# Small motorised linear slide

**Who needs it, and why**
- Builders of desktop engravers, small optical units and electric locks need to move a light part in a straight line, in counted steps, without a position sensor.
- We want one compact slide with a built-in stepper motor, ready to screw down and plug in.

**What it must do**
- Travel: at least 30 mm.
- Push or pull 2 N at the load point, at 10 mm/s.
- Move 0.03 mm or less per full step.
- Hold its place against 2 N with the power off.

**Size and mass**
- 70 mm long, 22 mm wide and 30 mm high at most, anywhere in the travel, without the lead.
- 35 g at most, with the lead.

**What it fits**
- Host plate: two M3 screws from below, on the centre line, 24.4 mm apart.
- Load: a flat face with a 3.1 mm hole, 5 mm deep. The hole runs along the travel, 21.5 mm above the host plate.
- Driver: two-phase bipolar, 6 V. It limits each phase to 0.4 A and cuts the current at rest.
- Driver header: XH pattern, four ways, 2.5 mm pitch. The lead is at least 200 mm long.

**Duty and surroundings**
- Moves of up to 5 s in every 30 s.
- Indoors and dry, 0 to 55 °C.
- Winding insulation class E (120 °C).

**Cost and making**
- A cheap product, 200,000 a year.
- The maker is a small-motor factory. It can't make or magnetise magnets.
- The line has time for one hand-set adjustment per unit.
- No repair inside the motor; a failed unit is replaced.

The designer's answer:

## What the brief comes down to

The load point sits 21.5 mm above the host. With the drive axis at 10.5 mm, 2 N there tips the carriage with 2 × 11 = 22 N mm. This moment, more than the thrust, shapes the guide. The other hard points are fine steps, holding without current, and a motor that presses can make cheaply.

## Decisions

**1. A screw drive.** A rack on a 20-step motor would need a pinion that moves 0.6 mm a turn to reach 0.03 mm a step. That means gearing, and the load could still push it back. An M3 × 0.5 screw gives 0.5 / 20 = 0.025 mm a step. Its lead angle is atan(0.5 / (π × 2.6)) = 3.5°, below the 5.7° friction angle of a greased thread at 0.1, so it locks itself.

**2. A 20-step claw-pole motor.** A 200-step hybrid motor would need 4,000 steps a second for 10 mm/s; 20 steps a turn need 400. Five claws on each pole ring face a ten-pole magnet. Two like stator halves, back to back, stand 18° apart. The cans and pole rings are pressed from 0.5 mm sheet.

**3. The motor shaft is the screw.** A separate motor and coupling could fit if the stroke were cut to 30 mm, but they add a coupling, more bearings and an alignment. One stainless 304 shaft carries the magnet and the thread. It runs in a blind acetal bearing at the tip and an oiled bronze bush at the rear.

**4. Two rods take the tipping moment.** With one loose rod that only stops rotation, the 4 mm nut would carry it as a pair of 22 / 4 = 5.5 N forces on its thread. Two rods, 10.2 mm apart, run in slots 7 mm long, so the pair falls to 3.1 N. At a friction of 0.1 to 0.15 this adds 0.6 to 0.9 N, and the screw sees 2.6 to 2.9 N. The slots have 0.11 mm of play up and down and 0.21 mm sideways, so the rod spacing can't pinch the slider.

**5. A leaf spring removes the end play.** The shaft has 0.2 mm of float, which would be eight lost steps. A 0.2 mm stainless leaf behind the cover presses the shaft into the tip bearing with an estimated 3.7 N, above the 2.9 N on the screw. At the widest float allowed, 0.25 mm, 3.7 × 0.43 / 0.48 = 3.3 N is left. That margin is thin for an estimate, so the force must be measured on the first leaves before release. If the float is used up, the force reaches about 5.2 N. The tongue's root is 4.47 mm wide and 3.4 mm from the axis, so the bending stress is 6 × 5.2 × 3.4 / (4.47 × 0.2²) = 590 MPa. The strip must be extra hard because the ends of the slot see more.

**6. One bent bracket as the frame.** A plastic frame would creep under the preload and couldn't be welded to the motor. Zinc-coated strip, 1.25 mm thick, forms the base and both walls. Its seats are pierced to size in one station. The tip wall can be leaned slightly, and this is the one adjustment.

**7. A low-resistance winding.** A 15 ohm coil would draw 0.4 A straight from 6 V, but two of them lose 2 × 0.4² × 15 = 4.8 W. The driver limits the current, so each coil has 150 turns of 0.17 mm wire, about 4.2 ohms. Both lose 1.3 W cold and leave 4.3 V to build up current at speed.

**8. A 0.2 mm air gap.** The magnet is 7 mm across and the claws are curved to a 7.4 mm bore. Half-sheared pips and bosses centre the stator parts on each other with 0.02 mm of play.

**9. A spring pin as the peg.** A plain 3 mm peg would slip out of the load's 3.1 mm hole at the first pull, and moulded ribs could creep loose. A slotted steel pin is at least 3.3 mm across when free. Squeezed to 3.1 mm, its 0.3 mm wall is bent past 1000 MPa. At that stress alone it presses each side of the hole with 1000 × 0.3² / 6 / 1.4 = 10.7 N a millimetre. At a friction of 0.1, 4 mm of it holds the load with 2 × 0.1 × 10.7 × 4 = 8.6 N. The 3.3 mm that grip the slider hold 7.1 N, before the acetal creeps.

## How each piece is made at 200,000 a year

- **Bracket, rear cover:** progressive dies. One thickness each; the bracket's bends have a 1 mm inside radius.
- **Cans, inner yokes:** transfer and second-stage press tools. Claws are raised from the metal of the bore and taper to leave room for the punch.
- **Leaf spring:** stamped flat.
- **Slider:** acetal moulded round the nut. The rod slots are open along the pull and have no draft. A boss behind the paddle holds the peg's blind seat.
- **Tip bearing, bobbins:** moulded in acetal and PA6.
- **Screw:** magnet shoulder headed on 2.6 mm wire, ends turned, thread rolled. The tip journal is thinner than the thread's root, so the nut passes over it.
- **Rods:** stainless wire, cut and ground to 2.97 mm.
- **Rear bush:** pressed and sized bronze powder, filled with oil.
- **Coils:** machine wound and taped. Square brass pins bite into round holes in the bobbins.
- **Terminal board:** 0.8 mm FR4 with four straight tracks.
- **Warning tape:** printed polyester, 7 × 18 mm.
- **Bought:** magnet, knurled M3 nut, 3 × 8 mm slotted spring pin, XH plug with its contacts.

## Assembly

1. Pin, wind and tape the bobbins. Glue the magnet to the screw. Solder the lead to the loose board. Press the peg into the slider.
2. Press the bush into the cover, rivet on the leaf and weld the cover to the empty rear can. Add its bobbin and yoke.
3. Weld the front can to the bracket while it is empty, then add its bobbin and yoke.
4. Press in the tip bearing from inside.
5. Hold the slider in place and pass both rods through from the tip until they meet the can.
6. Grease the rods, the screw and both its pivots, and feed the screw in from the motor end, through the nut.
7. Slip on the rear half and laser-tack the seam.
8. Lean the tip wall until the float reads 0.2 mm within 0.05, then stake the rods.
9. Solder the board to the pins and pot the lead. Stick the warning tape on the motor.

## Check against the brief

| Target | Verdict |
|---|---|
| Travel 30 mm | Met: 37.7 mm between the tip bearing and the motor wall |
| 2 N at 10 mm/s | To be tested: needs up to 0.9 N mm in the thread and 0.4 in the pivots; the motor should give about 2; the test must include 0 °C, where the grease is stiffest |
| Step 0.03 mm | Met: 0.025 mm in one direction; a reversal first takes up the play listed below |
| Holds 2 N unpowered | Met for a thread friction above 0.06 (0.1 expected); the preload keeps the shaft seated |
| 70 × 22 × 30 mm | Met: about 62 × 19.5 × 25.5 mm, with the peg 2.45 mm past the tip wall at that end |
| 35 g | Met: about 31 g |
| Host screws | Met: tapped M3, 24.4 mm apart; they must stand less than 1.75 mm above the base |
| Load | Fit met: a 3 mm spring pin, 4.5 mm of it free, at 21.5 mm. Pull to be tested: 8.6 N expected in the load and 7.1 N in the slider when new; before release a test must show a hold above 2 N at 55 °C after creep |
| Driver, plug and lead | Met: four-way XH; shortest wire 229 mm |
| Class E at 55 °C | To be tested: about 15 K rise expected on this duty |
| Dry, indoors | Met: zinc-coated or stainless steel; cut edges stay bare |
| One adjustment | Met: the float |
| Low cost | Not costed: pieces, tools and labour must be priced before release |

**Trade-offs and open points**
- When the load reverses, the slot play rocks the peg by 2 × 0.11 / 7 × 11 = 0.35 mm, and the nut adds 0.09 mm. Precise work should approach from one side. Together that is 0.44 / 0.025, about 18 lost steps; the buyer has yet to say whether this will do. If not, the slots and the nut need a closer fit.
- Pushing the load onto the peg may take about 40 N, so a thumb must back the boss behind it. A load that is pulled off may take the peg with it, since the slider grips it less. If the buyer wants to change loads, the peg must be longer and its seat deeper.
- Without its current limit, a 6 V supply would drive 1.4 A through each coil. Left on at 0.4 A, the motor could rise about 80 K, which at 55 °C is over the 120 °C limit of class E. Either could burn someone, and nothing in the motor prevents it; only the driver does. A printed tape on the motor's free side therefore warns of the burn and allows only drivers that limit each phase to 0.4 A and cut the current at rest. A warning doesn't remove the hazard: it stays open until the buyer confirms that the driver does both even in a fault, or the motor gets a thermal cut-out.
- Radial tolerances may use about 0.145 of the 0.2 mm air gap.
- The bobbin's 0.5 mm walls are thin to mould, but they leave room for copper.
- The tip wall keeps only 0.9 mm of metal outside each rod hole.
- The last seam is welded with the coils inside, so it gets short laser spots. Their heat is still to be tested.

design.py (build123d, millimetres) builds the pieces and their assembly, and ends with product, the parts list, where each made piece names the folder of its shop programs. Its other words: bodies: what moves as one, the first standing still; joins: how the copies of a body hold; joints: a tree, each at 0 in the pose drawn; after: joints that move first; flexible: thin and springy; stops: copies that meet at the end of a range; couples: gears, screws, belts and cables; order: each copy with the way it comes from, and how far; show: about six seconds of the product at work; stands: false if it is held, hung or bolted down; mounted: what a wall, door or bench holds; set: formed after fitting; bends: pressed aside as the other moves; in_place: wound, tied or threaded where it sits; carries: the load of its use; yearly: how many are made in a year; spec: the ratings, loads, sizes and flows of such a product; lead: screwed in along its way; harnesses: wires and cables with their ends, holds and runs, cut to length; fills: oil, gas, sand, potting or vacuum in a vessel, not drawn.

FILE: design.py
"""Micro stepper linear slide: a 15 mm claw-pole motor whose shaft is an M3 lead screw."""
from math import cos, radians, sin, sqrt, tan

from build123d import *


# Bracket: x runs from the outside of the tip wall to the motor
LENGTH, WIDTH, SHEET = 48, 15, 1.25
BEND_R = 1  # the least that zinc-coated strip bears
AXIS_Z = 10.5
TIP_WALL_H, CORNER_R, ROUND_WALL_D = 14.5, 1, 19.5
NECK_W, NECK_L, NECK_H = 14, 2.3, 3
WAIST_W, NOTCH_L, NOTCH_PITCH, NOTCH_R = 11, 8.2, 19, 0.3
TIP_WINDOW_W, TIP_WINDOW_H, MOTOR_WINDOW_W, MOTOR_WINDOW_H, WINDOW_R = 4, 5.5, 3, 2.8, 0.6
MOUNT_X, MOUNT_D = (10.9, 35.3), 3  # tapped M3, ISO 261; the slider clears screws that stand less than 1.75 over the base
SEAT_D, CLEAR_D = 4, 4
ROD_D, ROD_Y, ROD_Z = 3, 5.1, 7
STAKE, STAKE_W = 0.3, 0.8
ROD_PLAY, ROD_CHAMFER = 0.03, 0.1

# Lead screw, rolled M3 x 0.5 right hand in the middle of class 6e (ISO 965), and its bearings
SCREW_D, PITCH, THREAD_DEPTH, ROOT_FLAT = 2.9, 0.5, 0.27, 0.12
SCREW_X, SCREW_L, THREAD_Z, THREAD_END, ROLLING_D = 0.55, 58.7, 1, 47, 2.6
TIP_D, TIP_L, TIP_DOME_R, TAIL_D, TAIL_DOME_R, TAIL_CHAMFER = 1.86, 1.7, 1, 1.96, 2, 0.25
BORE_D, PIVOT_SLOPE, END_FLOAT, TIP_PRESS, BUSH_PRESS = 2, 15, 0.2, 0.08, 0.035
FLANGE_D, FLANGE_T, TIP_BEARING_L = 6, 0.8, 2.4
BUSH_D, BUSH_L, BUSH_FLANGE_D, BUSH_FLANGE_T, BUSH_CHAMFER = 5, 1.5, 6.5, 0.5, 0.1

# Slider: z runs along the screw from the face that looks to the tip, y is up from the screw
SLIDER_X, SLIDER_L, SLIDER_W, SLIDER_H, SLIDER_TOP = 21.8, 7, 15, 11, 3.5
SHOULDER_R, SLOT_W, DRAFT = 2, 3.08, 0.5
SLOT_RELIEF = 0.05  # the slots run this far past the rods, so that the web between them can't pinch
ARM_W, ARM_H, ARM_R = 4, 3.5, 3
PADDLE_W, PADDLE_H, PADDLE_T, PADDLE_R, EDGE_R = 19, 8, 2.5, 1.5, 0.4
DISH_R, DISH_DEPTH = 5.5, 1.2
PEG_D, PEG_L, PEG_Y = 3.1, 4.5, 11  # a 3 mm spring pin, drawn as the load's hole squeezes it
PEG_WALL, PEG_SLOT, PEG_SEAT, PEG_FLOOR, PEG_BOSS_D = 0.3, 0.6, 3.5, 0.8, 6
CORE_W, CORE_DEPTH = 3, 3.5
NUT_D, NUT_BORE, NUT_ROOT_D, NUT_L, NUT_Z, NUT_MOUTH_D = 4.5, 2.5, 3.02, 4, 1, 3.4

# Motor: z runs from a can's bottom to its rim, x points to the terminals
CAN_D, CAN_L, IRON, CAN_R = 15, 4.9, 0.5, 0.5
KEY_W, KEY_Z, OPENING_W, OPENING_Z = 3, 4.3, 7.2, 2.6
WELD_SPOTS, WELD_ARC = 8, 35
CLAWS, STEP_ANGLE = 5, 18
STATOR_R, CLAW_BEND_R, CLAW_ROOT, CLAW_TIP, CLAW_H = 3.7, 0.4, 2.4, 0.8, 3.5
RELIEF_R = 4.9
YOKE_D, YOKE_FLAT, LUG_R, LUG_W = 14.04, 5.9, 7.35, 2.9
PIP_D, PIP_H, PIP_Y, PIP_PLAY = 1, 0.3, 5.95, 0.02
BOBBIN_BORE, BOBBIN_D, BOBBIN_WALL, BOBBIN_Z, CRUSH_H = 8.5, 13.9, 0.5, 0.6, 0.14
BLOCK_W, BLOCK_X, STANDOFF_W = 7.1, 7.8, 1.4
COIL_D, TAPE_T, LEAD_OUT_D = 13.8, 0.05, 0.2
PIN_W, PIN_L, PIN_X, PIN_Z, PIN_PITCH = 0.4, 3.2, 6.3, 4.4, 1.6
PIN_HOLE_D = 0.48
MAGNET_D, MAGNET_BORE, MAGNET_L, MAGNET_X, MAGNET_SEAT_D = 7, 2.5, 7.6, 49.1, 2.47
COVER_T, COVER_NOTCH_W, COVER_NOTCH_L, COVER_NOTCH_ANGLE = 1, 1.2, 1.1, 60
BOSS_D, BOSS_H, BOSS_GAPS = 1.5, 0.4, (0, 1, 3)
RIVET_R, RIVET_ANGLE, HEAD_D, HEAD_H = 5.6, 83, 2.5, 0.35
STUD_D, STUD_H, STUD_PLAY, CROSS_W = 2, 0.6, 0.1, 0.4
# The leaf is made flat. The shaft lifts its tongue 0.48, with 3.7 N; at the end of the float 5.2 N, 590 MPa across the root
LEAF_D, LEAF_T = 14.8, 0.2
LEAF_ROOT, LEAF_TAPER, NOSE_R, LEAF_SLOT, LEAF_R, LEAF_ANGLE = 3.4, 22, 0.8, 1.5, 5, 9
BOARD_X, BOARD_Y, BOARD_L, BOARD_W, BOARD_T = 50.6, 8.3, 6.8, 8, 0.8
BOARD_HOLE_D, WIRE_PAD_X, WIRE_D, POTTING_X = 0.7, 3, 0.8, 1.5
WARNING_W, WARNING_X = 7, 2.7

LEAD_AT, LEAD_ANGLE, LEAD_R = (35.4, 26.4, 7.9), -23, 7.4
PLUG_AT, PLUG_TILT, PLUG_PITCH = (-3.1, -0.6, 9.6), 18, 2.5
PLUG_W, PLUG_L, PLUG_T, PLUG_FLANGE_W, PLUG_FLANGE_T = 10.7, 7.75, 4.1, 12.3, 5.7
CONTACT_W, CONTACT_T, BARREL_L, SOCKET_L = 1.9, 2.4, 4, 3
# in the order of the plug's pins: net, row on the board, and how far along the coil each half turn lies
WIRES = {"blue": ("A-", 1.5, (1.4, 3.2, 5.7, 8, 10.8, 16.8, 17.8, 24.6, 22.4)),
         "black": ("A+", -0.5, (0.2, 2.1, 4.6, 6.6, 9.6, 15.5, 16.7, 22.8, 21.3)),
         "red": ("B-", -1.5, (-1.2, 1, 3.5, 5.4, 8, 13.6, 15.3, 20.5, 20.2)),
         "yellow": ("B+", 0.5, (2.5, 4.3, 6.8, 10, 12, 18.2, 18.9, 25.8, 23.5))}
WIRE_L = {"blue": 235, "black": 231, "red": 229, "yellow": 233}

SEAM_X = LENGTH + CAN_L
COVER_X = SEAM_X + CAN_L
PIN_Y = (1.5 * PIN_PITCH, -0.5 * PIN_PITCH)  # the turned rear half fills the gaps of this row
CAN_PHASE = STEP_ANGLE / 2  # like halves, back to back, stand one step apart
YOKE_PHASE = CAN_PHASE + 180 / CLAWS
COIL_Z = (BOBBIN_Z + BOBBIN_WALL, CAN_L - IRON - BOBBIN_WALL)
BOSS_R = RELIEF_R - (BOSS_D + PIP_PLAY) / 2
BOSS_ANGLES = [gap * 360 / CLAWS - YOKE_PHASE for gap in BOSS_GAPS]
LEAF_SIDE = (LEAF_ROOT + NOSE_R * sin(radians(LEAF_TAPER))) / cos(radians(LEAF_TAPER))
SHOULDER_Z = MAGNET_X - SCREW_X
TAIL_Z = COVER_X - BUSH_FLANGE_T - END_FLOAT - SCREW_X
PIN_HOLES = [(side * (CAN_L - PIN_Z), side * y) for side in (-1, 1) for y in PIN_Y]
WIRE_HOLES = [(WIRE_PAD_X, -row * PIN_PITCH) for _, row, _ in WIRES.values()]
LEAD = Pos(LEAD_AT) * Rot(Z=LEAD_ANGLE)
PLUG = LEAD * Pos(PLUG_AT) * Rot(X=PLUG_TILT)
WAYS = [PLUG * Pos(X=(1.5 - i) * PLUG_PITCH) for i in range(len(WIRES))]
BOTTOM = (Align.CENTER, Align.CENTER, Align.MIN)


def make_bracket(staked=True):
    with BuildPart() as bracket:
        top = AXIS_Z + ROUND_WALL_D / 2
        with BuildSketch(Plane.XZ) as section:
            Rectangle(LENGTH, top, align=Align.MIN)
            fillet(section.vertices().group_by(Axis.Y)[0], BEND_R + SHEET)
            with Locations((SHEET, SHEET)):
                RectangleRounded(LENGTH - 2 * SHEET, top, BEND_R, align=Align.MIN, mode=Mode.SUBTRACT)
        extrude(amount=ROUND_WALL_D / 2, both=True)
        upright = (Align.CENTER, Align.MIN)
        with BuildPart(mode=Mode.INTERSECT):
            with BuildSketch(Plane.YZ):  # tip wall
                with Locations((0, NECK_H)):
                    RectangleRounded(WIDTH, TIP_WALL_H - NECK_H, CORNER_R, align=upright)
                Rectangle(NECK_W, AXIS_Z, align=upright)
                RectangleRounded(TIP_WINDOW_W, 2 * TIP_WINDOW_H, WINDOW_R, mode=Mode.SUBTRACT)
                with Locations((0, AXIS_Z)):
                    Circle(SEAT_D / 2, mode=Mode.SUBTRACT)
            with BuildSketch(Plane.YZ.offset(LENGTH - NECK_L)):  # motor wall
                Rectangle(NECK_W, ROD_Z, align=upright)
                with Locations((0, AXIS_Z)):
                    Circle(ROUND_WALL_D / 2)
                    Circle(CLEAR_D / 2, mode=Mode.SUBTRACT)
                RectangleRounded(MOTOR_WINDOW_W, 2 * MOTOR_WINDOW_H, WINDOW_R, mode=Mode.SUBTRACT)
            extrude(amount=NECK_L)
            with BuildSketch():  # base with three tabs a side
                with Locations((LENGTH / 2, 0)):
                    Rectangle(LENGTH - 2 * NECK_L, WIDTH)
                    with GridLocations(NOTCH_PITCH, WIDTH, 2, 2):
                        RectangleRounded(NOTCH_L, WIDTH - WAIST_W, NOTCH_R, mode=Mode.SUBTRACT)
                with Locations([(x, 0) for x in MOUNT_X]):
                    Circle(MOUNT_D / 2, mode=Mode.SUBTRACT)
            extrude(amount=SHEET)
        with Locations(Plane.YZ), Locations((ROD_Y, ROD_Z), (-ROD_Y, ROD_Z)):
            Hole(ROD_D / 2)
            if staked:  # two chisel nicks push lugs over each rod's end
                with PolarLocations(ROD_D / 2, 2):
                    Box(2 * STAKE, STAKE_W, STAKE, align=BOTTOM)
                    with Locations((STAKE + 0.1, 0)):
                        Box(STAKE, STAKE_W, STAKE, align=BOTTOM, mode=Mode.SUBTRACT)
    return bracket.part


def make_guide_rod():
    with BuildPart() as rod:
        Cylinder((ROD_D - ROD_PLAY) / 2, LENGTH - STAKE, align=BOTTOM)
        chamfer(rod.edges().filter_by(GeomType.CIRCLE), ROD_CHAMFER)
    return rod.part


def thread_groove(root, mouth, flat):
    """One turn of a 60 degree groove between two radii."""
    flank = flat / 2 + abs(mouth - root) * tan(radians(30))
    with BuildPart() as groove:
        with BuildLine():
            Helix(PITCH, PITCH, root)
        with BuildSketch(Plane.XZ):
            Polygon((root, -flat / 2), (mouth, -flank), (mouth, flank), (root, flat / 2), align=None)
        sweep(is_frenet=True)
    return groove.part


def dome_height(d, radius):
    return radius - sqrt(radius ** 2 - d ** 2 / 4)


def make_lead_screw(rolled=True):
    r, crown = SCREW_D / 2, TAIL_D - 2 * TAIL_CHAMFER
    groove = thread_groove(r - THREAD_DEPTH, r + 0.02, ROOT_FLAT)
    with BuildPart() as screw:
        with BuildSketch(Plane.XZ):
            with BuildLine():  # the magnet's seat and shoulder, and journals with domed pivot ends
                tip = TangentArc((0, 0), (TIP_D / 2, dome_height(TIP_D, TIP_DOME_R)), tangent=(1, 0))
                tail = TangentArc((0, SCREW_L), (crown / 2, SCREW_L - dome_height(crown, TAIL_DOME_R)), tangent=(1, 0))
                Polyline(tip @ 1, (TIP_D / 2, TIP_L), (r, TIP_L), (r, SHOULDER_Z), (MAGNET_SEAT_D / 2, SHOULDER_Z),
                         (MAGNET_SEAT_D / 2, TAIL_Z), (TAIL_D / 2, TAIL_Z), tail @ 1 + (TAIL_CHAMFER, -TAIL_CHAMFER), tail @ 1)
                Line(tail @ 0, tip @ 0)
            make_face()
        revolve(axis=Axis.Z)
        if rolled:
            with Locations([(0, 0, THREAD_Z + turn * PITCH) for turn in range(round((THREAD_END - THREAD_Z) / PITCH))]):
                add(groove, mode=Mode.SUBTRACT)
        else:
            with BuildSketch():
                Circle(SCREW_D)
                Circle(ROLLING_D / 2, mode=Mode.SUBTRACT)
            extrude(amount=THREAD_END, mode=Mode.SUBTRACT)
    return screw.part


def make_tip_bearing():
    slope = radians(PIVOT_SLOPE)
    apex = SHEET + FLANGE_T - SCREW_X + TIP_DOME_R / cos(slope) - TIP_DOME_R
    with BuildPart() as bearing:  # the preload keeps its flange on the wall
        Cylinder((SEAT_D + TIP_PRESS) / 2, TIP_BEARING_L, align=BOTTOM)
        chamfer(bearing.edges().sort_by(Axis.Z)[-1], 0.25)
        Cylinder(FLANGE_D / 2, FLANGE_T, align=BOTTOM)
        with BuildSketch(Plane.XZ):  # the conical floor centres the dome and takes its thrust 0.26 from the axis
            Polygon((0, 0), (BORE_D / 2, 0), (BORE_D / 2, apex - BORE_D / 2 * tan(slope)), (0, apex), align=None)
        revolve(axis=Axis.Z, mode=Mode.SUBTRACT)
    return bearing.part


def knurl():
    """The nut's outline, which keys it in the slider."""
    with BuildSketch() as outline:
        Circle(NUT_D / 2)
        with PolarLocations(NUT_D / 2, 16):
            Rectangle(0.35, 0.35, rotation=45, mode=Mode.SUBTRACT)
    return outline.sketch


def make_slider():
    paddle_y = SLIDER_TOP + ARM_H
    with BuildPart() as slider:
        with BuildSketch() as body:
            with Locations((0, SLIDER_TOP - SLIDER_H / 2)):
                Rectangle(SLIDER_W, SLIDER_H)
            fillet(body.vertices().group_by(Axis.Y)[-1], SHOULDER_R)
        extrude(amount=SLIDER_L, taper=DRAFT)
        with BuildSketch():  # seats without draft, so that the rods take the arm's moment before the nut cocks
            with Locations([(side * SLIDER_W / 2, ROD_Z - AXIS_Z) for side in (1, -1)]):
                SlotCenterToCenter(SLIDER_W - 2 * (ROD_Y - SLOT_RELIEF), SLOT_W)
        extrude(amount=SLIDER_L, mode=Mode.SUBTRACT)
        with BuildPart() as paddle:
            with BuildSketch():
                with Locations((0, paddle_y + PADDLE_H / 2)):
                    RectangleRounded(PADDLE_W, PADDLE_H, PADDLE_R)
            extrude(amount=PADDLE_T, taper=DRAFT)
            fillet(paddle.edges().group_by(Axis.Z)[-1], EDGE_R)
        with BuildPart():  # arm, blended into the body's top
            with BuildSketch():
                with Locations((0, SLIDER_TOP + ARM_H / 2)):
                    Rectangle(ARM_W, ARM_H + 1)
            extrude(amount=PADDLE_T + ARM_R, taper=DRAFT)
            with BuildSketch(Plane.YZ):
                with Locations((SLIDER_TOP - 0.1, PADDLE_T)):
                    RectangleRounded(PADDLE_H, PADDLE_H, ARM_R, align=Align.MIN)
            extrude(amount=ARM_W, both=True, mode=Mode.SUBTRACT)
        with BuildSketch(Plane.XY.offset(PADDLE_T)):  # half-round dish in the paddle's back
            with Locations((0, paddle_y + PADDLE_H)):
                SlotCenterToCenter(2, 2 * DISH_R, rotation=90)
        extrude(amount=-DISH_DEPTH, taper=10, mode=Mode.SUBTRACT)
        with BuildSketch():
            with Locations((0, PEG_Y)):
                Circle(PEG_BOSS_D / 2)
        extrude(amount=PEG_SEAT + PEG_FLOOR, taper=DRAFT)
        with BuildSketch():  # blind seat, whose floor backs the peg as the load is pushed on
            with Locations((0, PEG_Y)):
                Circle(PEG_D / 2)
        extrude(amount=PEG_SEAT, taper=DRAFT, mode=Mode.SUBTRACT)
        with BuildSketch(Plane.XZ.offset(SLIDER_H - SLIDER_TOP)):  # the web between the rods is cored from below
            with Locations((0, SLIDER_L / 2)):
                RectangleRounded(CORE_W, CORE_W, 0.8)
        extrude(amount=-CORE_DEPTH, taper=1, mode=Mode.SUBTRACT)
        Hole(NUT_MOUTH_D / 2)
        with BuildSketch(Plane.XY.offset(NUT_Z)):
            add(knurl())
        extrude(amount=NUT_L, mode=Mode.SUBTRACT)
    return slider.part


def make_peg():
    with BuildPart() as peg:  # slotted spring pin: it grips the slider and the load's plain hole
        Cylinder(PEG_D / 2, PEG_L + PEG_SEAT, align=BOTTOM)
        chamfer(peg.edges().filter_by(GeomType.CIRCLE), 0.15)
        Hole(PEG_D / 2 - PEG_WALL)
        Box(PEG_D, PEG_SLOT, PEG_L + PEG_SEAT, align=(Align.MIN, Align.CENTER, Align.MIN), mode=Mode.SUBTRACT)
    return peg.part


def make_nut():
    groove = thread_groove(NUT_ROOT_D / 2, NUT_BORE / 2 - 0.02, 0.09)
    with BuildPart() as nut:  # M3 x 0.5, class 6H, with 0.09 of end play on the screw
        extrude(knurl(), amount=NUT_L)
        Hole(NUT_BORE / 2)
        with Locations([(0, 0, turn * PITCH) for turn in range(-1, round(NUT_L / PITCH) + 1)]):
            add(groove, mode=Mode.SUBTRACT)
    return nut.part


def claw_outline():
    """A tapered pole claw, as seen from the rotor"""
    with BuildSketch(Plane.YZ) as outline:
        Polygon((0, 0), (CLAW_ROOT / 2, 0), (CLAW_ROOT / 2, CLAW_BEND_R + IRON), (CLAW_TIP / 2, CLAW_H), (0, CLAW_H), align=None)
        mirror(about=Plane.YZ)
    return outline.sketch


def claw_ring(phase):
    """Five claws, raised from the rim of a yoke's bore and curved to it"""
    with BuildPart() as claw:
        with BuildSketch(Plane.YZ):
            with Locations((STATOR_R, 0)):
                RectangleRounded(CAN_D, CAN_D, CLAW_BEND_R + IRON, align=Align.MIN)
            with Locations((STATOR_R + IRON, IRON)):
                RectangleRounded(CAN_D, CAN_D, CLAW_BEND_R, align=Align.MIN, mode=Mode.SUBTRACT)
        revolve(axis=Axis.Z)
        extrude(claw_outline(), amount=RELIEF_R + 0.1, dir=(1, 0, 0), mode=Mode.INTERSECT)
    return [Rot(Z=phase + i * 360 / CLAWS) * claw.part for i in range(CLAWS)]


def make_can():
    with BuildPart() as can:
        Cylinder(CAN_D / 2, CAN_L, align=BOTTOM)
        fillet(can.edges().sort_by(Axis.Z)[0], CAN_R + IRON)
        offset(amount=-IRON, openings=can.faces().sort_by(Axis.Z)[-1])
        Hole(RELIEF_R)
        add(claw_ring(CAN_PHASE))
        with Locations((CAN_D / 2, 0, OPENING_Z)):  # opening for the terminals
            Box(4, OPENING_W, CAN_L, align=BOTTOM, mode=Mode.SUBTRACT)
        with Locations((-CAN_D / 2, 0, KEY_Z)):  # notch for the inner yoke's lug
            Box(4, KEY_W, CAN_L, align=BOTTOM, mode=Mode.SUBTRACT)
        # craters that the laser leaves on the seam at assembly, drawn into the can, above and alike below
        for side in (90, -90):
            with Locations((0, 0, CAN_L)), PolarLocations(CAN_D / 2 + 0.7, WELD_SPOTS, side - WELD_ARC / 2, WELD_ARC, endpoint=True):
                Sphere(0.82, mode=Mode.SUBTRACT)
    return can.part


def make_inner_yoke():
    with BuildPart() as yoke:  # its lug sits in the cans' seam, under the warning tape
        with BuildSketch():
            Circle(YOKE_D / 2)
            Rectangle(LUG_R, LUG_W, align=(Align.MAX, Align.CENTER))
            with Locations((YOKE_FLAT, 0)):
                Rectangle(CAN_D, CAN_D, align=(Align.MIN, Align.CENTER), mode=Mode.SUBTRACT)
            Circle(RELIEF_R, mode=Mode.SUBTRACT)
            with Locations((0, -PIP_Y)):
                Circle(PIP_D / 2, mode=Mode.SUBTRACT)
        extrude(amount=IRON)
        add(claw_ring(-YOKE_PHASE))
        # a half-sheared pip enters the other yoke's hole: it centres the halves and keeps them one step apart
        for z, mode in ((IRON - PIP_H, Mode.SUBTRACT), (-PIP_H, Mode.ADD)):
            with Locations((0, PIP_Y, z)):
                Cylinder((PIP_D - PIP_PLAY) / 2, PIP_H, align=BOTTOM, mode=mode)
    return yoke.part


def make_bobbin():
    outward = (Align.MIN, Align.CENTER, Align.MIN)
    block_x, block_h = YOKE_FLAT + 0.1, CAN_L - COIL_Z[1]
    with BuildPart() as bobbin:  # spool with a terminal block
        with BuildSketch(Plane.XZ) as section:
            with Locations((BOBBIN_BORE / 2, BOBBIN_Z)):
                Rectangle((BOBBIN_D - BOBBIN_BORE) / 2, CAN_L - IRON - BOBBIN_Z, align=Align.MIN)
            chamfer(section.vertices().group_by(Axis.X)[0], 0.3)
            chamfer(section.vertices().group_by(Axis.X)[-1].sort_by(Axis.Y)[0], 0.2)  # clears the can's corner
            with Locations((BOBBIN_BORE / 2 + BOBBIN_WALL, COIL_Z[0])):
                Rectangle(BOBBIN_D, COIL_Z[1] - COIL_Z[0], align=Align.MIN, mode=Mode.SUBTRACT)
        revolve(axis=Axis.Z)
        with Locations((0, 0, BOBBIN_Z - CRUSH_H)), PolarLocations((BOBBIN_BORE + BOBBIN_D) / 4, 3):
            Cone(0.15, 0.3, CRUSH_H, align=BOTTOM)  # crushed on the can's floor as the yoke is pressed in
        with Locations((block_x, 0, COIL_Z[1])):  # the block stays behind the flange's inner face, out of the wire's way
            Box(BLOCK_X - block_x, BLOCK_W, block_h, align=outward)
            with Locations([(0, -y) for y in PIN_Y]):  # seats for the board, beside the wire wraps
                Box(BOARD_Y - block_x, STANDOFF_W, block_h, align=outward)
        with Locations(Plane.YZ.offset(PIN_X)), Locations([(y, PIN_Z) for y in PIN_Y]):
            Cylinder(PIN_HOLE_D / 2, PIN_L, align=BOTTOM, mode=Mode.SUBTRACT)
    return bobbin.part


def make_coil():
    wrap_x, tail_z = (BLOCK_X + BOARD_Y) / 2, COIL_Z[1] - 0.2
    # 150 turns of 0.17 wire in 11 layers, for 0.4 A from a current-limiting driver on 6 V
    with BuildPart() as coil:
        with BuildSketch(Plane.XY.offset(COIL_Z[0])):
            Circle(COIL_D / 2)
            Circle(BOBBIN_BORE / 2 + BOBBIN_WALL, mode=Mode.SUBTRACT)
        extrude(amount=COIL_Z[1] - COIL_Z[0])
        for y in PIN_Y:  # start and finish of the wire, each wrapped round its pin
            with BuildSketch(Plane.YZ.offset(wrap_x)):
                with Locations((y, tail_z)):
                    Circle(LEAD_OUT_D / 2)
            extrude(amount=-2.6)
            with BuildSketch(Plane.YZ.offset(wrap_x)):
                with Locations((y, PIN_Z)):
                    RectangleRounded(PIN_W + 2 * LEAD_OUT_D, PIN_W + 2 * LEAD_OUT_D, LEAD_OUT_D)
                    Rectangle(1.5 * LEAD_OUT_D, PIN_Z - tail_z + LEAD_OUT_D, align=(Align.CENTER, Align.MAX))
                    Rectangle(PIN_W, PIN_W, mode=Mode.SUBTRACT)
            extrude(amount=0.15, both=True)
    return coil.part


def make_coil_tape():
    with BuildPart() as tape:  # flush with the bobbin's flanges
        with BuildSketch(Plane.XY.offset(COIL_Z[0])):
            Circle(COIL_D / 2 + TAPE_T)
            Circle(COIL_D / 2, mode=Mode.SUBTRACT)
        extrude(amount=COIL_Z[1] - COIL_Z[0])
        add(make_coil(), mode=Mode.SUBTRACT)
    return tape.part


def make_terminal_pin():
    with BuildPart() as pin:  # square wire: its corners bite into the bobbin's round hole
        Box(PIN_W, PIN_W, PIN_L, align=BOTTOM)
    return pin.part


def make_magnet():
    with BuildPart() as magnet:  # magnetised with ten poles
        Cylinder(MAGNET_D / 2, MAGNET_L, align=BOTTOM)
        chamfer(magnet.edges().filter_by(GeomType.CIRCLE), 0.2)
        Hole(MAGNET_BORE / 2)
    return magnet.part


def make_rear_cover(staked=True):
    with BuildPart() as cover:
        with BuildSketch():
            Circle(CAN_D / 2)
            Circle(BUSH_D / 2, mode=Mode.SUBTRACT)
            with PolarLocations(CAN_D / 2, 2, COVER_NOTCH_ANGLE):
                SlotOverall(2 * COVER_NOTCH_L, COVER_NOTCH_W, mode=Mode.SUBTRACT)
        extrude(amount=COVER_T)
        # half-sheared bosses centre it in the can's bore, between the claws
        for z, mode in ((COVER_T - BOSS_H, Mode.SUBTRACT), (-BOSS_H, Mode.ADD)):
            with Locations([Rot(Z=angle) * Pos(BOSS_R, 0, z) for angle in BOSS_ANGLES]):
                Cylinder(BOSS_D / 2, BOSS_H, align=BOTTOM, mode=mode)
        with PolarLocations(RIVET_R, 2, RIVET_ANGLE):  # two half-sheared studs, spread over the leaf by a cross punch
            Cylinder(STUD_D / 2, COVER_T + (LEAF_T if staked else STUD_H), align=BOTTOM)
            Cylinder(STUD_D / 2, STUD_H, align=BOTTOM, mode=Mode.SUBTRACT)
            if staked:
                with Locations((0, 0, COVER_T + LEAF_T)):
                    Cylinder(HEAD_D / 2, HEAD_H, align=BOTTOM)
                    with Locations((0, 0, HEAD_H)), PolarLocations(0, 2, 45, 180):
                        Box(2 * HEAD_D, CROSS_W, CROSS_W, rotation=(45, 0, 0), mode=Mode.SUBTRACT)
    return cover.part


def make_rear_bearing():
    with BuildPart() as bush:  # oil-filled; its flange ends the shaft's float
        Cylinder(BUSH_FLANGE_D / 2, BUSH_FLANGE_T, align=BOTTOM)
        Cylinder((BUSH_D + BUSH_PRESS) / 2, BUSH_L, align=BOTTOM)
        Hole(BORE_D / 2)
        rims = bush.edges().group_by(Axis.Z)
        chamfer([rims[0].sort_by(SortBy.RADIUS)[0], rims[-1].sort_by(SortBy.RADIUS)[-1]], BUSH_CHAMFER)
    return bush.part


def make_leaf_spring():
    with BuildLine() as middle:  # of the slot round the tongue, whose wide round ends ease the stress
        nose = CenterArc((0, 0), NOSE_R + LEAF_SLOT / 2, LEAF_TAPER - 90, 180 - 2 * LEAF_TAPER)
        PolarLine(nose @ 0, LEAF_SIDE, 180 + LEAF_TAPER)
        PolarLine(nose @ 1, LEAF_SIDE, 180 - LEAF_TAPER)
    with BuildSketch() as slot:
        make_face(middle.wire().offset_2d(LEAF_SLOT / 2).edges())
    with BuildSketch() as tongue:  # tapered for even stress
        with BuildLine():
            tip = CenterArc((0, 0), NOSE_R, LEAF_TAPER - 90, 180 - 2 * LEAF_TAPER)
            Polyline(tip @ 1, tip @ 1 + tip % 1 * LEAF_SIDE, tip @ 0 - tip % 0 * LEAF_SIDE, tip @ 0)
        make_face()
    with BuildPart() as leaf:
        with BuildSketch(Plane.XZ):  # the tongue, as the shaft's end lifts it
            with BuildLine():
                root = Line((-LEAF_D / 2, LEAF_T / 2), (-LEAF_ROOT, LEAF_T / 2))
                arc = JernArc(root @ 1, root % 1, LEAF_R + LEAF_T / 2, LEAF_ANGLE)
                PolarLine(arc @ 1, LEAF_D / 2, LEAF_ANGLE)
                offset(amount=LEAF_T / 2)
            make_face()
        extrude(amount=LEAF_D / 2, both=True)
        extrude(tongue.sketch, amount=COVER_T, both=True, mode=Mode.INTERSECT)
        with BuildSketch():  # the disc that lies on the cover
            Circle(LEAF_D / 2)
            add([slot.sketch, tongue.sketch], mode=Mode.SUBTRACT)
            with PolarLocations(RIVET_R, 2, 90):
                Circle((STUD_D + STUD_PLAY) / 2, mode=Mode.SUBTRACT)
        extrude(amount=LEAF_T)
    return leaf.part


def make_terminal_board():
    with BuildPart() as board:
        with BuildSketch():
            with Locations((BOARD_X - SEAM_X + BOARD_L / 2, 0)):
                Rectangle(BOARD_L, BOARD_W)
            with Locations(PIN_HOLES + WIRE_HOLES):
                Circle(BOARD_HOLE_D / 2, mode=Mode.SUBTRACT)
        extrude(amount=BOARD_T)
    return board.part


def make_lead_potting():
    with BuildPart() as potting:  # clear resin between board and can: it covers the joints and takes a pull on the lead
        with BuildSketch(Plane.XY.offset(POTTING_X)):
            Rectangle(BOARD_Y, BOARD_W, align=(Align.MIN, Align.CENTER))
            Circle(CAN_D / 2, mode=Mode.SUBTRACT)
        extrude(amount=BOARD_X + BOARD_L - SEAM_X - POTTING_X)
        with Locations([(BOARD_Y, y, x + BOARD_HOLE_D) for x, y in WIRE_HOLES]):  # the room of the wires' insulation
            Box(3 * WIRE_D, WIRE_D, BOARD_L, align=BOTTOM, mode=Mode.SUBTRACT)
    return potting.part


def make_warning_tape():
    with BuildPart() as tape:  # on the motor's free side, between the weld spots
        with BuildSketch():
            Circle(CAN_D / 2 + TAPE_T)
            Circle(CAN_D / 2, mode=Mode.SUBTRACT)
            with Locations((-WARNING_X, 0)):
                Rectangle(CAN_D, 2 * CAN_D, align=(Align.MAX, Align.CENTER), mode=Mode.INTERSECT)
        extrude(amount=WARNING_W)
    return tape.part


def make_plug_housing():
    onward = (Align.CENTER, Align.MIN, Align.CENTER)
    with BuildPart() as plug:
        Box(PLUG_W, PLUG_L, PLUG_T, align=onward)
        chamfer(plug.edges().group_by(Axis.Y)[-1], 0.3)
        with Locations((0, 0, (PLUG_FLANGE_T - PLUG_T) / 2)):
            Box(PLUG_FLANGE_W, 0.9, PLUG_FLANGE_T, align=onward)
        with BuildSketch(*[Plane.YZ.offset(x) for x in (-3.6, 3.6)]):  # keying ribs
            with Locations((0, PLUG_T / 2)):
                Polygon((0, 0), (7, 0), (5.6, 0.8), (0, 0.8), align=None)
        extrude(amount=0.4, both=True)
        with GridLocations(PLUG_PITCH, 0, len(WIRES), 1):  # cavities, pin holes and barb windows
            Box(CONTACT_W, BARREL_L + SOCKET_L, CONTACT_T, align=onward, mode=Mode.SUBTRACT)
            Box(0.9, PLUG_L, 0.9, align=onward, mode=Mode.SUBTRACT)
            with Locations((0, BARREL_L, -PLUG_T / 2)):
                Box(1.1, 2.4, 2, align=onward, mode=Mode.SUBTRACT)
    return plug.part


def make_crimp_contact():
    with BuildPart() as contact:  # crimp barrel, socket and barb
        with BuildSketch(Plane.XZ):
            Circle(0.65)
            Circle(0.39, mode=Mode.SUBTRACT)
        extrude(amount=-BARREL_L)
        with BuildSketch(Plane.XZ.offset(-BARREL_L)):
            Rectangle(CONTACT_W, CONTACT_T)
            Rectangle(0.64, 0.64, mode=Mode.SUBTRACT)
        extrude(amount=-SOCKET_L)
        with BuildSketch(Plane.YZ):
            with Locations((BARREL_L, -CONTACT_T / 2)):
                Polygon((0, 0), (0, -0.4), (1.8, 0), align=None)
        extrude(amount=0.4, both=True)
    return contact.part


def on_axis(x, y=0, z=AXIS_Z):
    """A piece's z along the screw toward the motor, its x toward the terminals."""
    return Pos(x, y, z) * Plane.YZ.location


if __name__ == "__main__":
    turned = Rot(X=180)
    halves = [on_axis(LENGTH), on_axis(COVER_X) * turned]
    rod, can, yoke, bobbin = make_guide_rod(), make_can(), make_inner_yoke(), make_bobbin()
    coil, tape, pin, contact = make_coil(), make_coil_tape(), make_terminal_pin(), make_crimp_contact()
    assembly = Compound(children=[
        Location() * make_bracket(),  # Bracket-1
        *[on_axis(STAKE, y, ROD_Z) * rod for y in (-ROD_Y, ROD_Y)],  # Guide rod
        on_axis(SHEET + FLANGE_T) * turned * make_tip_bearing(),  # Tip bearing-1
        on_axis(SCREW_X) * make_lead_screw(),  # Lead screw-1
        on_axis(MAGNET_X) * make_magnet(),  # Magnet-1
        on_axis(SLIDER_X) * make_slider(),  # Slider-1
        on_axis(SLIDER_X + NUT_Z) * make_nut(),  # Nut-1
        on_axis(SLIDER_X - PEG_L, 0, AXIS_Z + PEG_Y) * make_peg(),  # Peg-1
        *[half * can for half in halves],  # Can
        *[half * Pos(Z=CAN_L) * turned * yoke for half in halves],  # Inner yoke
        *[half * bobbin for half in halves],  # Bobbin
        *[half * coil for half in halves],  # Coil
        *[half * tape for half in halves],  # Coil tape
        *[half * Pos(PIN_X, y, PIN_Z) * Rot(Y=90) * pin for half in halves for y in PIN_Y],  # Terminal pin
        on_axis(COVER_X) * make_rear_cover(),  # Rear cover-1
        on_axis(COVER_X - BUSH_FLANGE_T) * make_rear_bearing(),  # Rear bearing-1
        on_axis(COVER_X + COVER_T) * Rot(Z=RIVET_ANGLE + 90) * make_leaf_spring(),  # Leaf spring-1
        Pos(SEAM_X, BOARD_Y, AXIS_Z) * Rot(X=-90) * make_terminal_board(),  # Terminal board-1
        on_axis(SEAM_X) * make_lead_potting(),  # Lead potting-1
        on_axis(SEAM_X - WARNING_W / 2) * make_warning_tape(),  # Warning tape-1
        PLUG * make_plug_housing(),  # Plug housing-1
        *[way * contact for way in WAYS],  # Crimp contact
    ])

THRUST = 2  # newtons; on the peg, greased, it puts 2.6 to 2.9 N on the screw and takes 0.9 to 1.3 N mm
FEED = -PITCH / 360  # mm a degree: 0.025 mm a step
TRAVEL = [SHEET + FLANGE_T - SLIDER_X, LENGTH - SHEET - SLIDER_L - SLIDER_X]
PINS = {colour: n for n, colour in enumerate(WIRES, 1)}


def lead_path(colour):
    """From the plug round the coil, then up from the floor to the board."""
    _, row, stations = WIRES[colour]
    z = AXIS_Z + row * PIN_PITCH
    eighths = [a + (b - a) * i / 4 for a, b in zip(stations, stations[1:]) for i in range(4)] + [stations[-1], stations[-1] + 0.5]
    coil = [(along, -LEAD_R * cos(radians(45 * i)), -LEAD_R * sin(radians(45 * i))) for i, along in enumerate(eighths)]
    start = (-2.5, -4.8, 5) if colour == "yellow" else (stations[0] - PINS[colour] / 2, -6.2, 5.6)  # yellow crosses under
    rise = (stations[-1] + 4, 2 + row / 2, z - 14)
    path = Spline([*[(LEAD * Pos(point)).position for point in (start, *coil, rise)],
                   (62.6 + row * 0.7, 13.5, z - 1), (61 + row / 3, 9.2, z), (59, BOARD_Y - 0.2, z)])
    return path.positions([i / 100 for i in range(101)])


def stator_joins(n):
    pins = [f"Terminal pin-{2 * n - 1}", f"Terminal pin-{2 * n}"]
    return [[f"Coil-{n}", f"Bobbin-{n}", "linked"], [f"Coil tape-{n}", f"Coil-{n}", "glue"],
            [f"Inner yoke-{n}", f"Can-{n}", "press"], *[[pin, f"Bobbin-{n}", "press"] for pin in pins],
            *[[pin, other, "solder"] for pin in pins for other in (f"Coil-{n}", "Terminal board-1")]]


def winding(n):
    return {"group": f"winding {n}", "steps": [
        {"put": [f"Bobbin-{n}"]},
        {"put": [f"Terminal pin-{2 * n - 1}", f"Terminal pin-{2 * n}"], "from": [0, 1, 0], "travel": 5},
        {"put": [f"Coil-{n}"], "in_place": "wound"},
        {"put": [f"Coil tape-{n}"], "in_place": "wound"}]}


product = {
    "name": "Micro stepper linear slide",
    "yearly": 200000,
    "pieces": {
        "Bracket": {"folder": "bracket", "material": "galvanised steel DX51D", "finish": "zinc steel", "set": True},
        "Guide rod": {"folder": "guide_rod", "material": "stainless steel 304", "finish": "stainless steel"},
        "Tip bearing": {"folder": "tip_bearing", "material": "acetal (POM)", "finish": "white plastic"},
        # 304 for the usual 303, which splits when it is headed
        "Lead screw": {"folder": "lead_screw", "material": "stainless steel 304", "finish": "stainless steel"},
        "Magnet": {"bought": "bonded NdFeB ring magnet 7 x 2.5 x 7.6, ten poles round its outside, epoxy coated",
                   "material": "magnet NdFeB", "finish": "black epoxy", "grams": 1.5},
        "Slider": {"folder": "slider", "material": "acetal (POM)", "finish": "white plastic"},
        "Nut": {"bought": "knurled brass insert nut for moulding in, M3 x 4 x 4.5", "material": "brass C360", "finish": "brass"},
        "Peg": {"bought": "slotted spring pin, light duty, ISO 13337, 3 x 8, stainless",
                "material": "stainless spring steel 301", "finish": "stainless steel"},
        "Can": {"folder": "can", "material": "galvanised steel DX51D", "finish": "zinc steel"},
        "Inner yoke": {"folder": "inner_yoke", "material": "galvanised steel DX51D", "finish": "zinc steel"},
        "Bobbin": {"folder": "bobbin", "material": "PA6", "finish": "#d2cf96 plastic"},
        "Coil": {"folder": "coil", "material": "copper winding", "finish": "copper"},
        "Coil tape": {"folder": "coil_tape", "material": "insulation winding", "finish": "yellow plastic"},
        "Terminal pin": {"folder": "terminal_pin", "material": "brass C260", "finish": "tin"},
        "Rear cover": {"folder": "rear_cover", "material": "galvanised steel DX51D", "finish": "zinc steel", "set": True},
        "Rear bearing": {"folder": "rear_bearing", "material": "sintered bronze", "finish": "bronze"},
        "Leaf spring": {"folder": "leaf_spring", "material": "stainless spring steel 301", "finish": "stainless steel", "flexible": True},
        "Terminal board": {"folder": "terminal_board", "material": "FR4", "finish": "green plastic"},
        "Lead potting": {"folder": "lead_potting", "material": "cast epoxy", "finish": "clear"},
        # printed: HOT: CAN BURN / ONLY FOR DRIVERS WITH / 0.4 A PHASE LIMIT AND / NO CURRENT AT REST
        "Warning tape": {"folder": "warning_tape", "material": "insulation winding", "finish": "yellow plastic"},
        "Plug housing": {"bought": "XH plug, 4 ways, with crimp contacts", "material": "PA6", "finish": "white plastic"},
        "Crimp contact": {"bought": "XH plug, 4 ways, with crimp contacts", "material": "phosphor bronze", "finish": "tin"},
    },
    "bodies": {"frame": ["Bracket-1"], "rotor": ["Lead screw-1", "Magnet-1"], "slider": ["Slider-1", "Nut-1", "Peg-1"]},
    "joins": [
        ["Bracket-1", "Guide rod-1", "stake"], ["Bracket-1", "Guide rod-2", "stake"], ["Rear cover-1", "Leaf spring-1", "stake"],
        ["Tip bearing-1", "Bracket-1", "press"], ["Rear bearing-1", "Rear cover-1", "press"],
        ["Magnet-1", "Lead screw-1", "glue"], ["Slider-1", "Nut-1", "overmould"],
        ["Peg-1", "Slider-1", "press"],
        ["Lead potting-1", "Terminal board-1", "glue"], ["Lead potting-1", "Can-2", "glue"],
        ["Warning tape-1", "Can-1", "glue"], ["Warning tape-1", "Can-2", "glue"],
        # welds: pulsed laser spots
        ["Can-1", "Bracket-1", "weld"], ["Can-2", "Can-1", "weld"],
        ["Rear cover-1", "Can-2", "weld"],
        *stator_joins(1), *stator_joins(2)],
    "joints": [
        {"name": "motor", "type": "hinge", "on": "frame", "moves": "rotor", "at": [SEAM_X, 0, AXIS_Z], "axis": [1, 0, 0],
         "range": [x / FEED for x in reversed(TRAVEL)]},
        {"name": "slide", "type": "slide", "on": "frame", "moves": "slider", "at": [SLIDER_X, 0, AXIS_Z], "axis": [1, 0, 0], "range": TRAVEL}],
    "couples": [{"follows": "slide", "drive": "motor", "ratio": FEED, "between": ["Nut-1", "Lead screw-1"]}],
    "stops": [{"joint": "slide", "at": TRAVEL[0], "between": ["Slider-1", "Tip bearing-1"]},
              {"joint": "slide", "at": TRAVEL[1], "between": ["Slider-1", "Bracket-1"]}],
    "bends": [["Leaf spring-1", "Lead screw-1"]],
    "order": [
        winding(1), winding(2),
        {"group": "rotor", "steps": [{"put": ["Lead screw-1"]}, {"put": ["Magnet-1"], "from": [1, 0, 0], "travel": 14}]},
        # the slider is not put on its nut but moulded round it
        {"group": "slider", "steps": [{"put": ["Nut-1"]}, {"put": ["Slider-1"], "from": [0, 0, 1], "travel": 20},
                                       {"put": ["Peg-1"], "from": [-1, 0, 0], "travel": 10}]},
        {"group": "rear half", "steps": [
            {"put": ["Rear cover-1"]},
            {"put": ["Rear bearing-1"], "from": [-1, 0, 0], "travel": 5},  # pressed in on a pin that sizes its bore
            {"put": ["Leaf spring-1"], "from": [1, 0, 0], "travel": 5},  # riveted with anvil pins under the studs
            {"put": ["Can-2"], "from": [-1, 0, 0], "travel": 5},
            {"put": ["@winding 2"], "from": [-1, 0, 0], "travel": 8},
            {"put": ["Inner yoke-2"], "from": [-1, 0, 0], "travel": 8}]},  # each yoke is pressed flush on a mandrel that trues the claws
        {"group": "lead", "steps": [
            {"put": ["Terminal board-1"]},
            # the contacts are crimped on the wires and then latched in the housing, which hangs on the lead
            {"put": ["Plug housing-1", *[f"Crimp contact-{n}" for n in PINS.values()]], "from": [0, 0, 1], "travel": 10}]},
        {"put": ["Bracket-1"]},
        {"put": ["Can-1"], "from": [1, 0, 0], "travel": 8},  # a mandrel centres it on the tip bearing's seat for welding
        {"put": ["@winding 1"], "from": [1, 0, 0], "travel": 8},
        {"put": ["Inner yoke-1"], "from": [1, 0, 0], "travel": 8},
        {"put": ["Tip bearing-1"], "path": [[5, 0, 0], [0, 0, 20]]},
        {"put": ["@slider"], "from": [0, 0, 1], "travel": 25},
        {"put": ["Guide rod-1", "Guide rod-2"], "from": [-1, 0, 0], "travel": 52},
        {"put": ["@rotor"], "from": [1, 0, 0], "travel": 62, "lead": PITCH, "at": [SEAM_X, 0, AXIS_Z]},  # greased
        # once the seam is welded, the tip wall is leaned until a dial reads END_FLOAT within 0.05; then the rods are staked
        {"put": ["@rear half"], "from": [1, 0, 0], "travel": 10},
        {"put": ["@lead"], "from": [0, 1, 0], "travel": 6},
        {"put": ["Lead potting-1"], "in_place": "poured"},
        {"put": ["Warning tape-1"], "in_place": "wound"}],
    "harnesses": [{
        "name": "Motor lead", "after": "Plug housing-1",  # soldered to the loose board
        "ends": {"plug": {"on": "Plug housing-1", "drawn": "Plug housing-1", "by": "JST XH 4", "at": PLUG.position,
                          "out": -PLUG.y_axis.direction, "row": -PLUG.x_axis.direction},
                 **{colour: {"board": "Terminal board-1", "ref": f"J{n}", "out": [1, 0, 0]} for colour, n in PINS.items()}},
        "runs": [{"via": ["plug", WIRE_L[colour], *lead_path(colour), colour], "dressed": True} for colour in WIRES],
        "wires": [[WIRES[colour][0], f"plug.{n}", f"{colour}.1", f"AWG28 {colour}", 0.4] for colour, n in PINS.items()]}],
    "show": [{"move": {"motor": x / FEED}, "seconds": seconds, "steady": True} for x, seconds in ((-19, 1.5), (17, 3), (0, 1.5))],
    "fills": [{"in": "Rear bearing-1", "of": "bearing oil", "litres": 6e-6}],  # in its pores
    "stands": False,
    "mounted": ["Bracket-1"],
    "carries": [{"on": ["Slider-1"], "newtons": THRUST, "way": [-1, 0, 0]}],
    # The supply is 6 V at 0.4 A a phase: the driver limits the current, and cuts it at rest; the motor's 2 N mm is an estimate
    "spec": {"volts": 6, "watts": 4.8, "grams": 31, "size": [60, None, None],
             "lubricant": "plastic-safe PTFE grease, NLGI 1, on thread, rods and both pivots",
             "mates": [["Bracket-1", "M3"], ["Plug housing-1", "JST XH 4"]],
             "work": [{"drive": "motor", "by": "motor", "out": "slide", "travel": 30, "newtons": THRUST, "rated": 2}],
             "loads": [{"on": "Slider-1", "newtons": THRUST, "way": [1, 0, 0], "at": [SLIDER_X, PEG_D / 2, AXIS_Z + PEG_Y]}]},
}
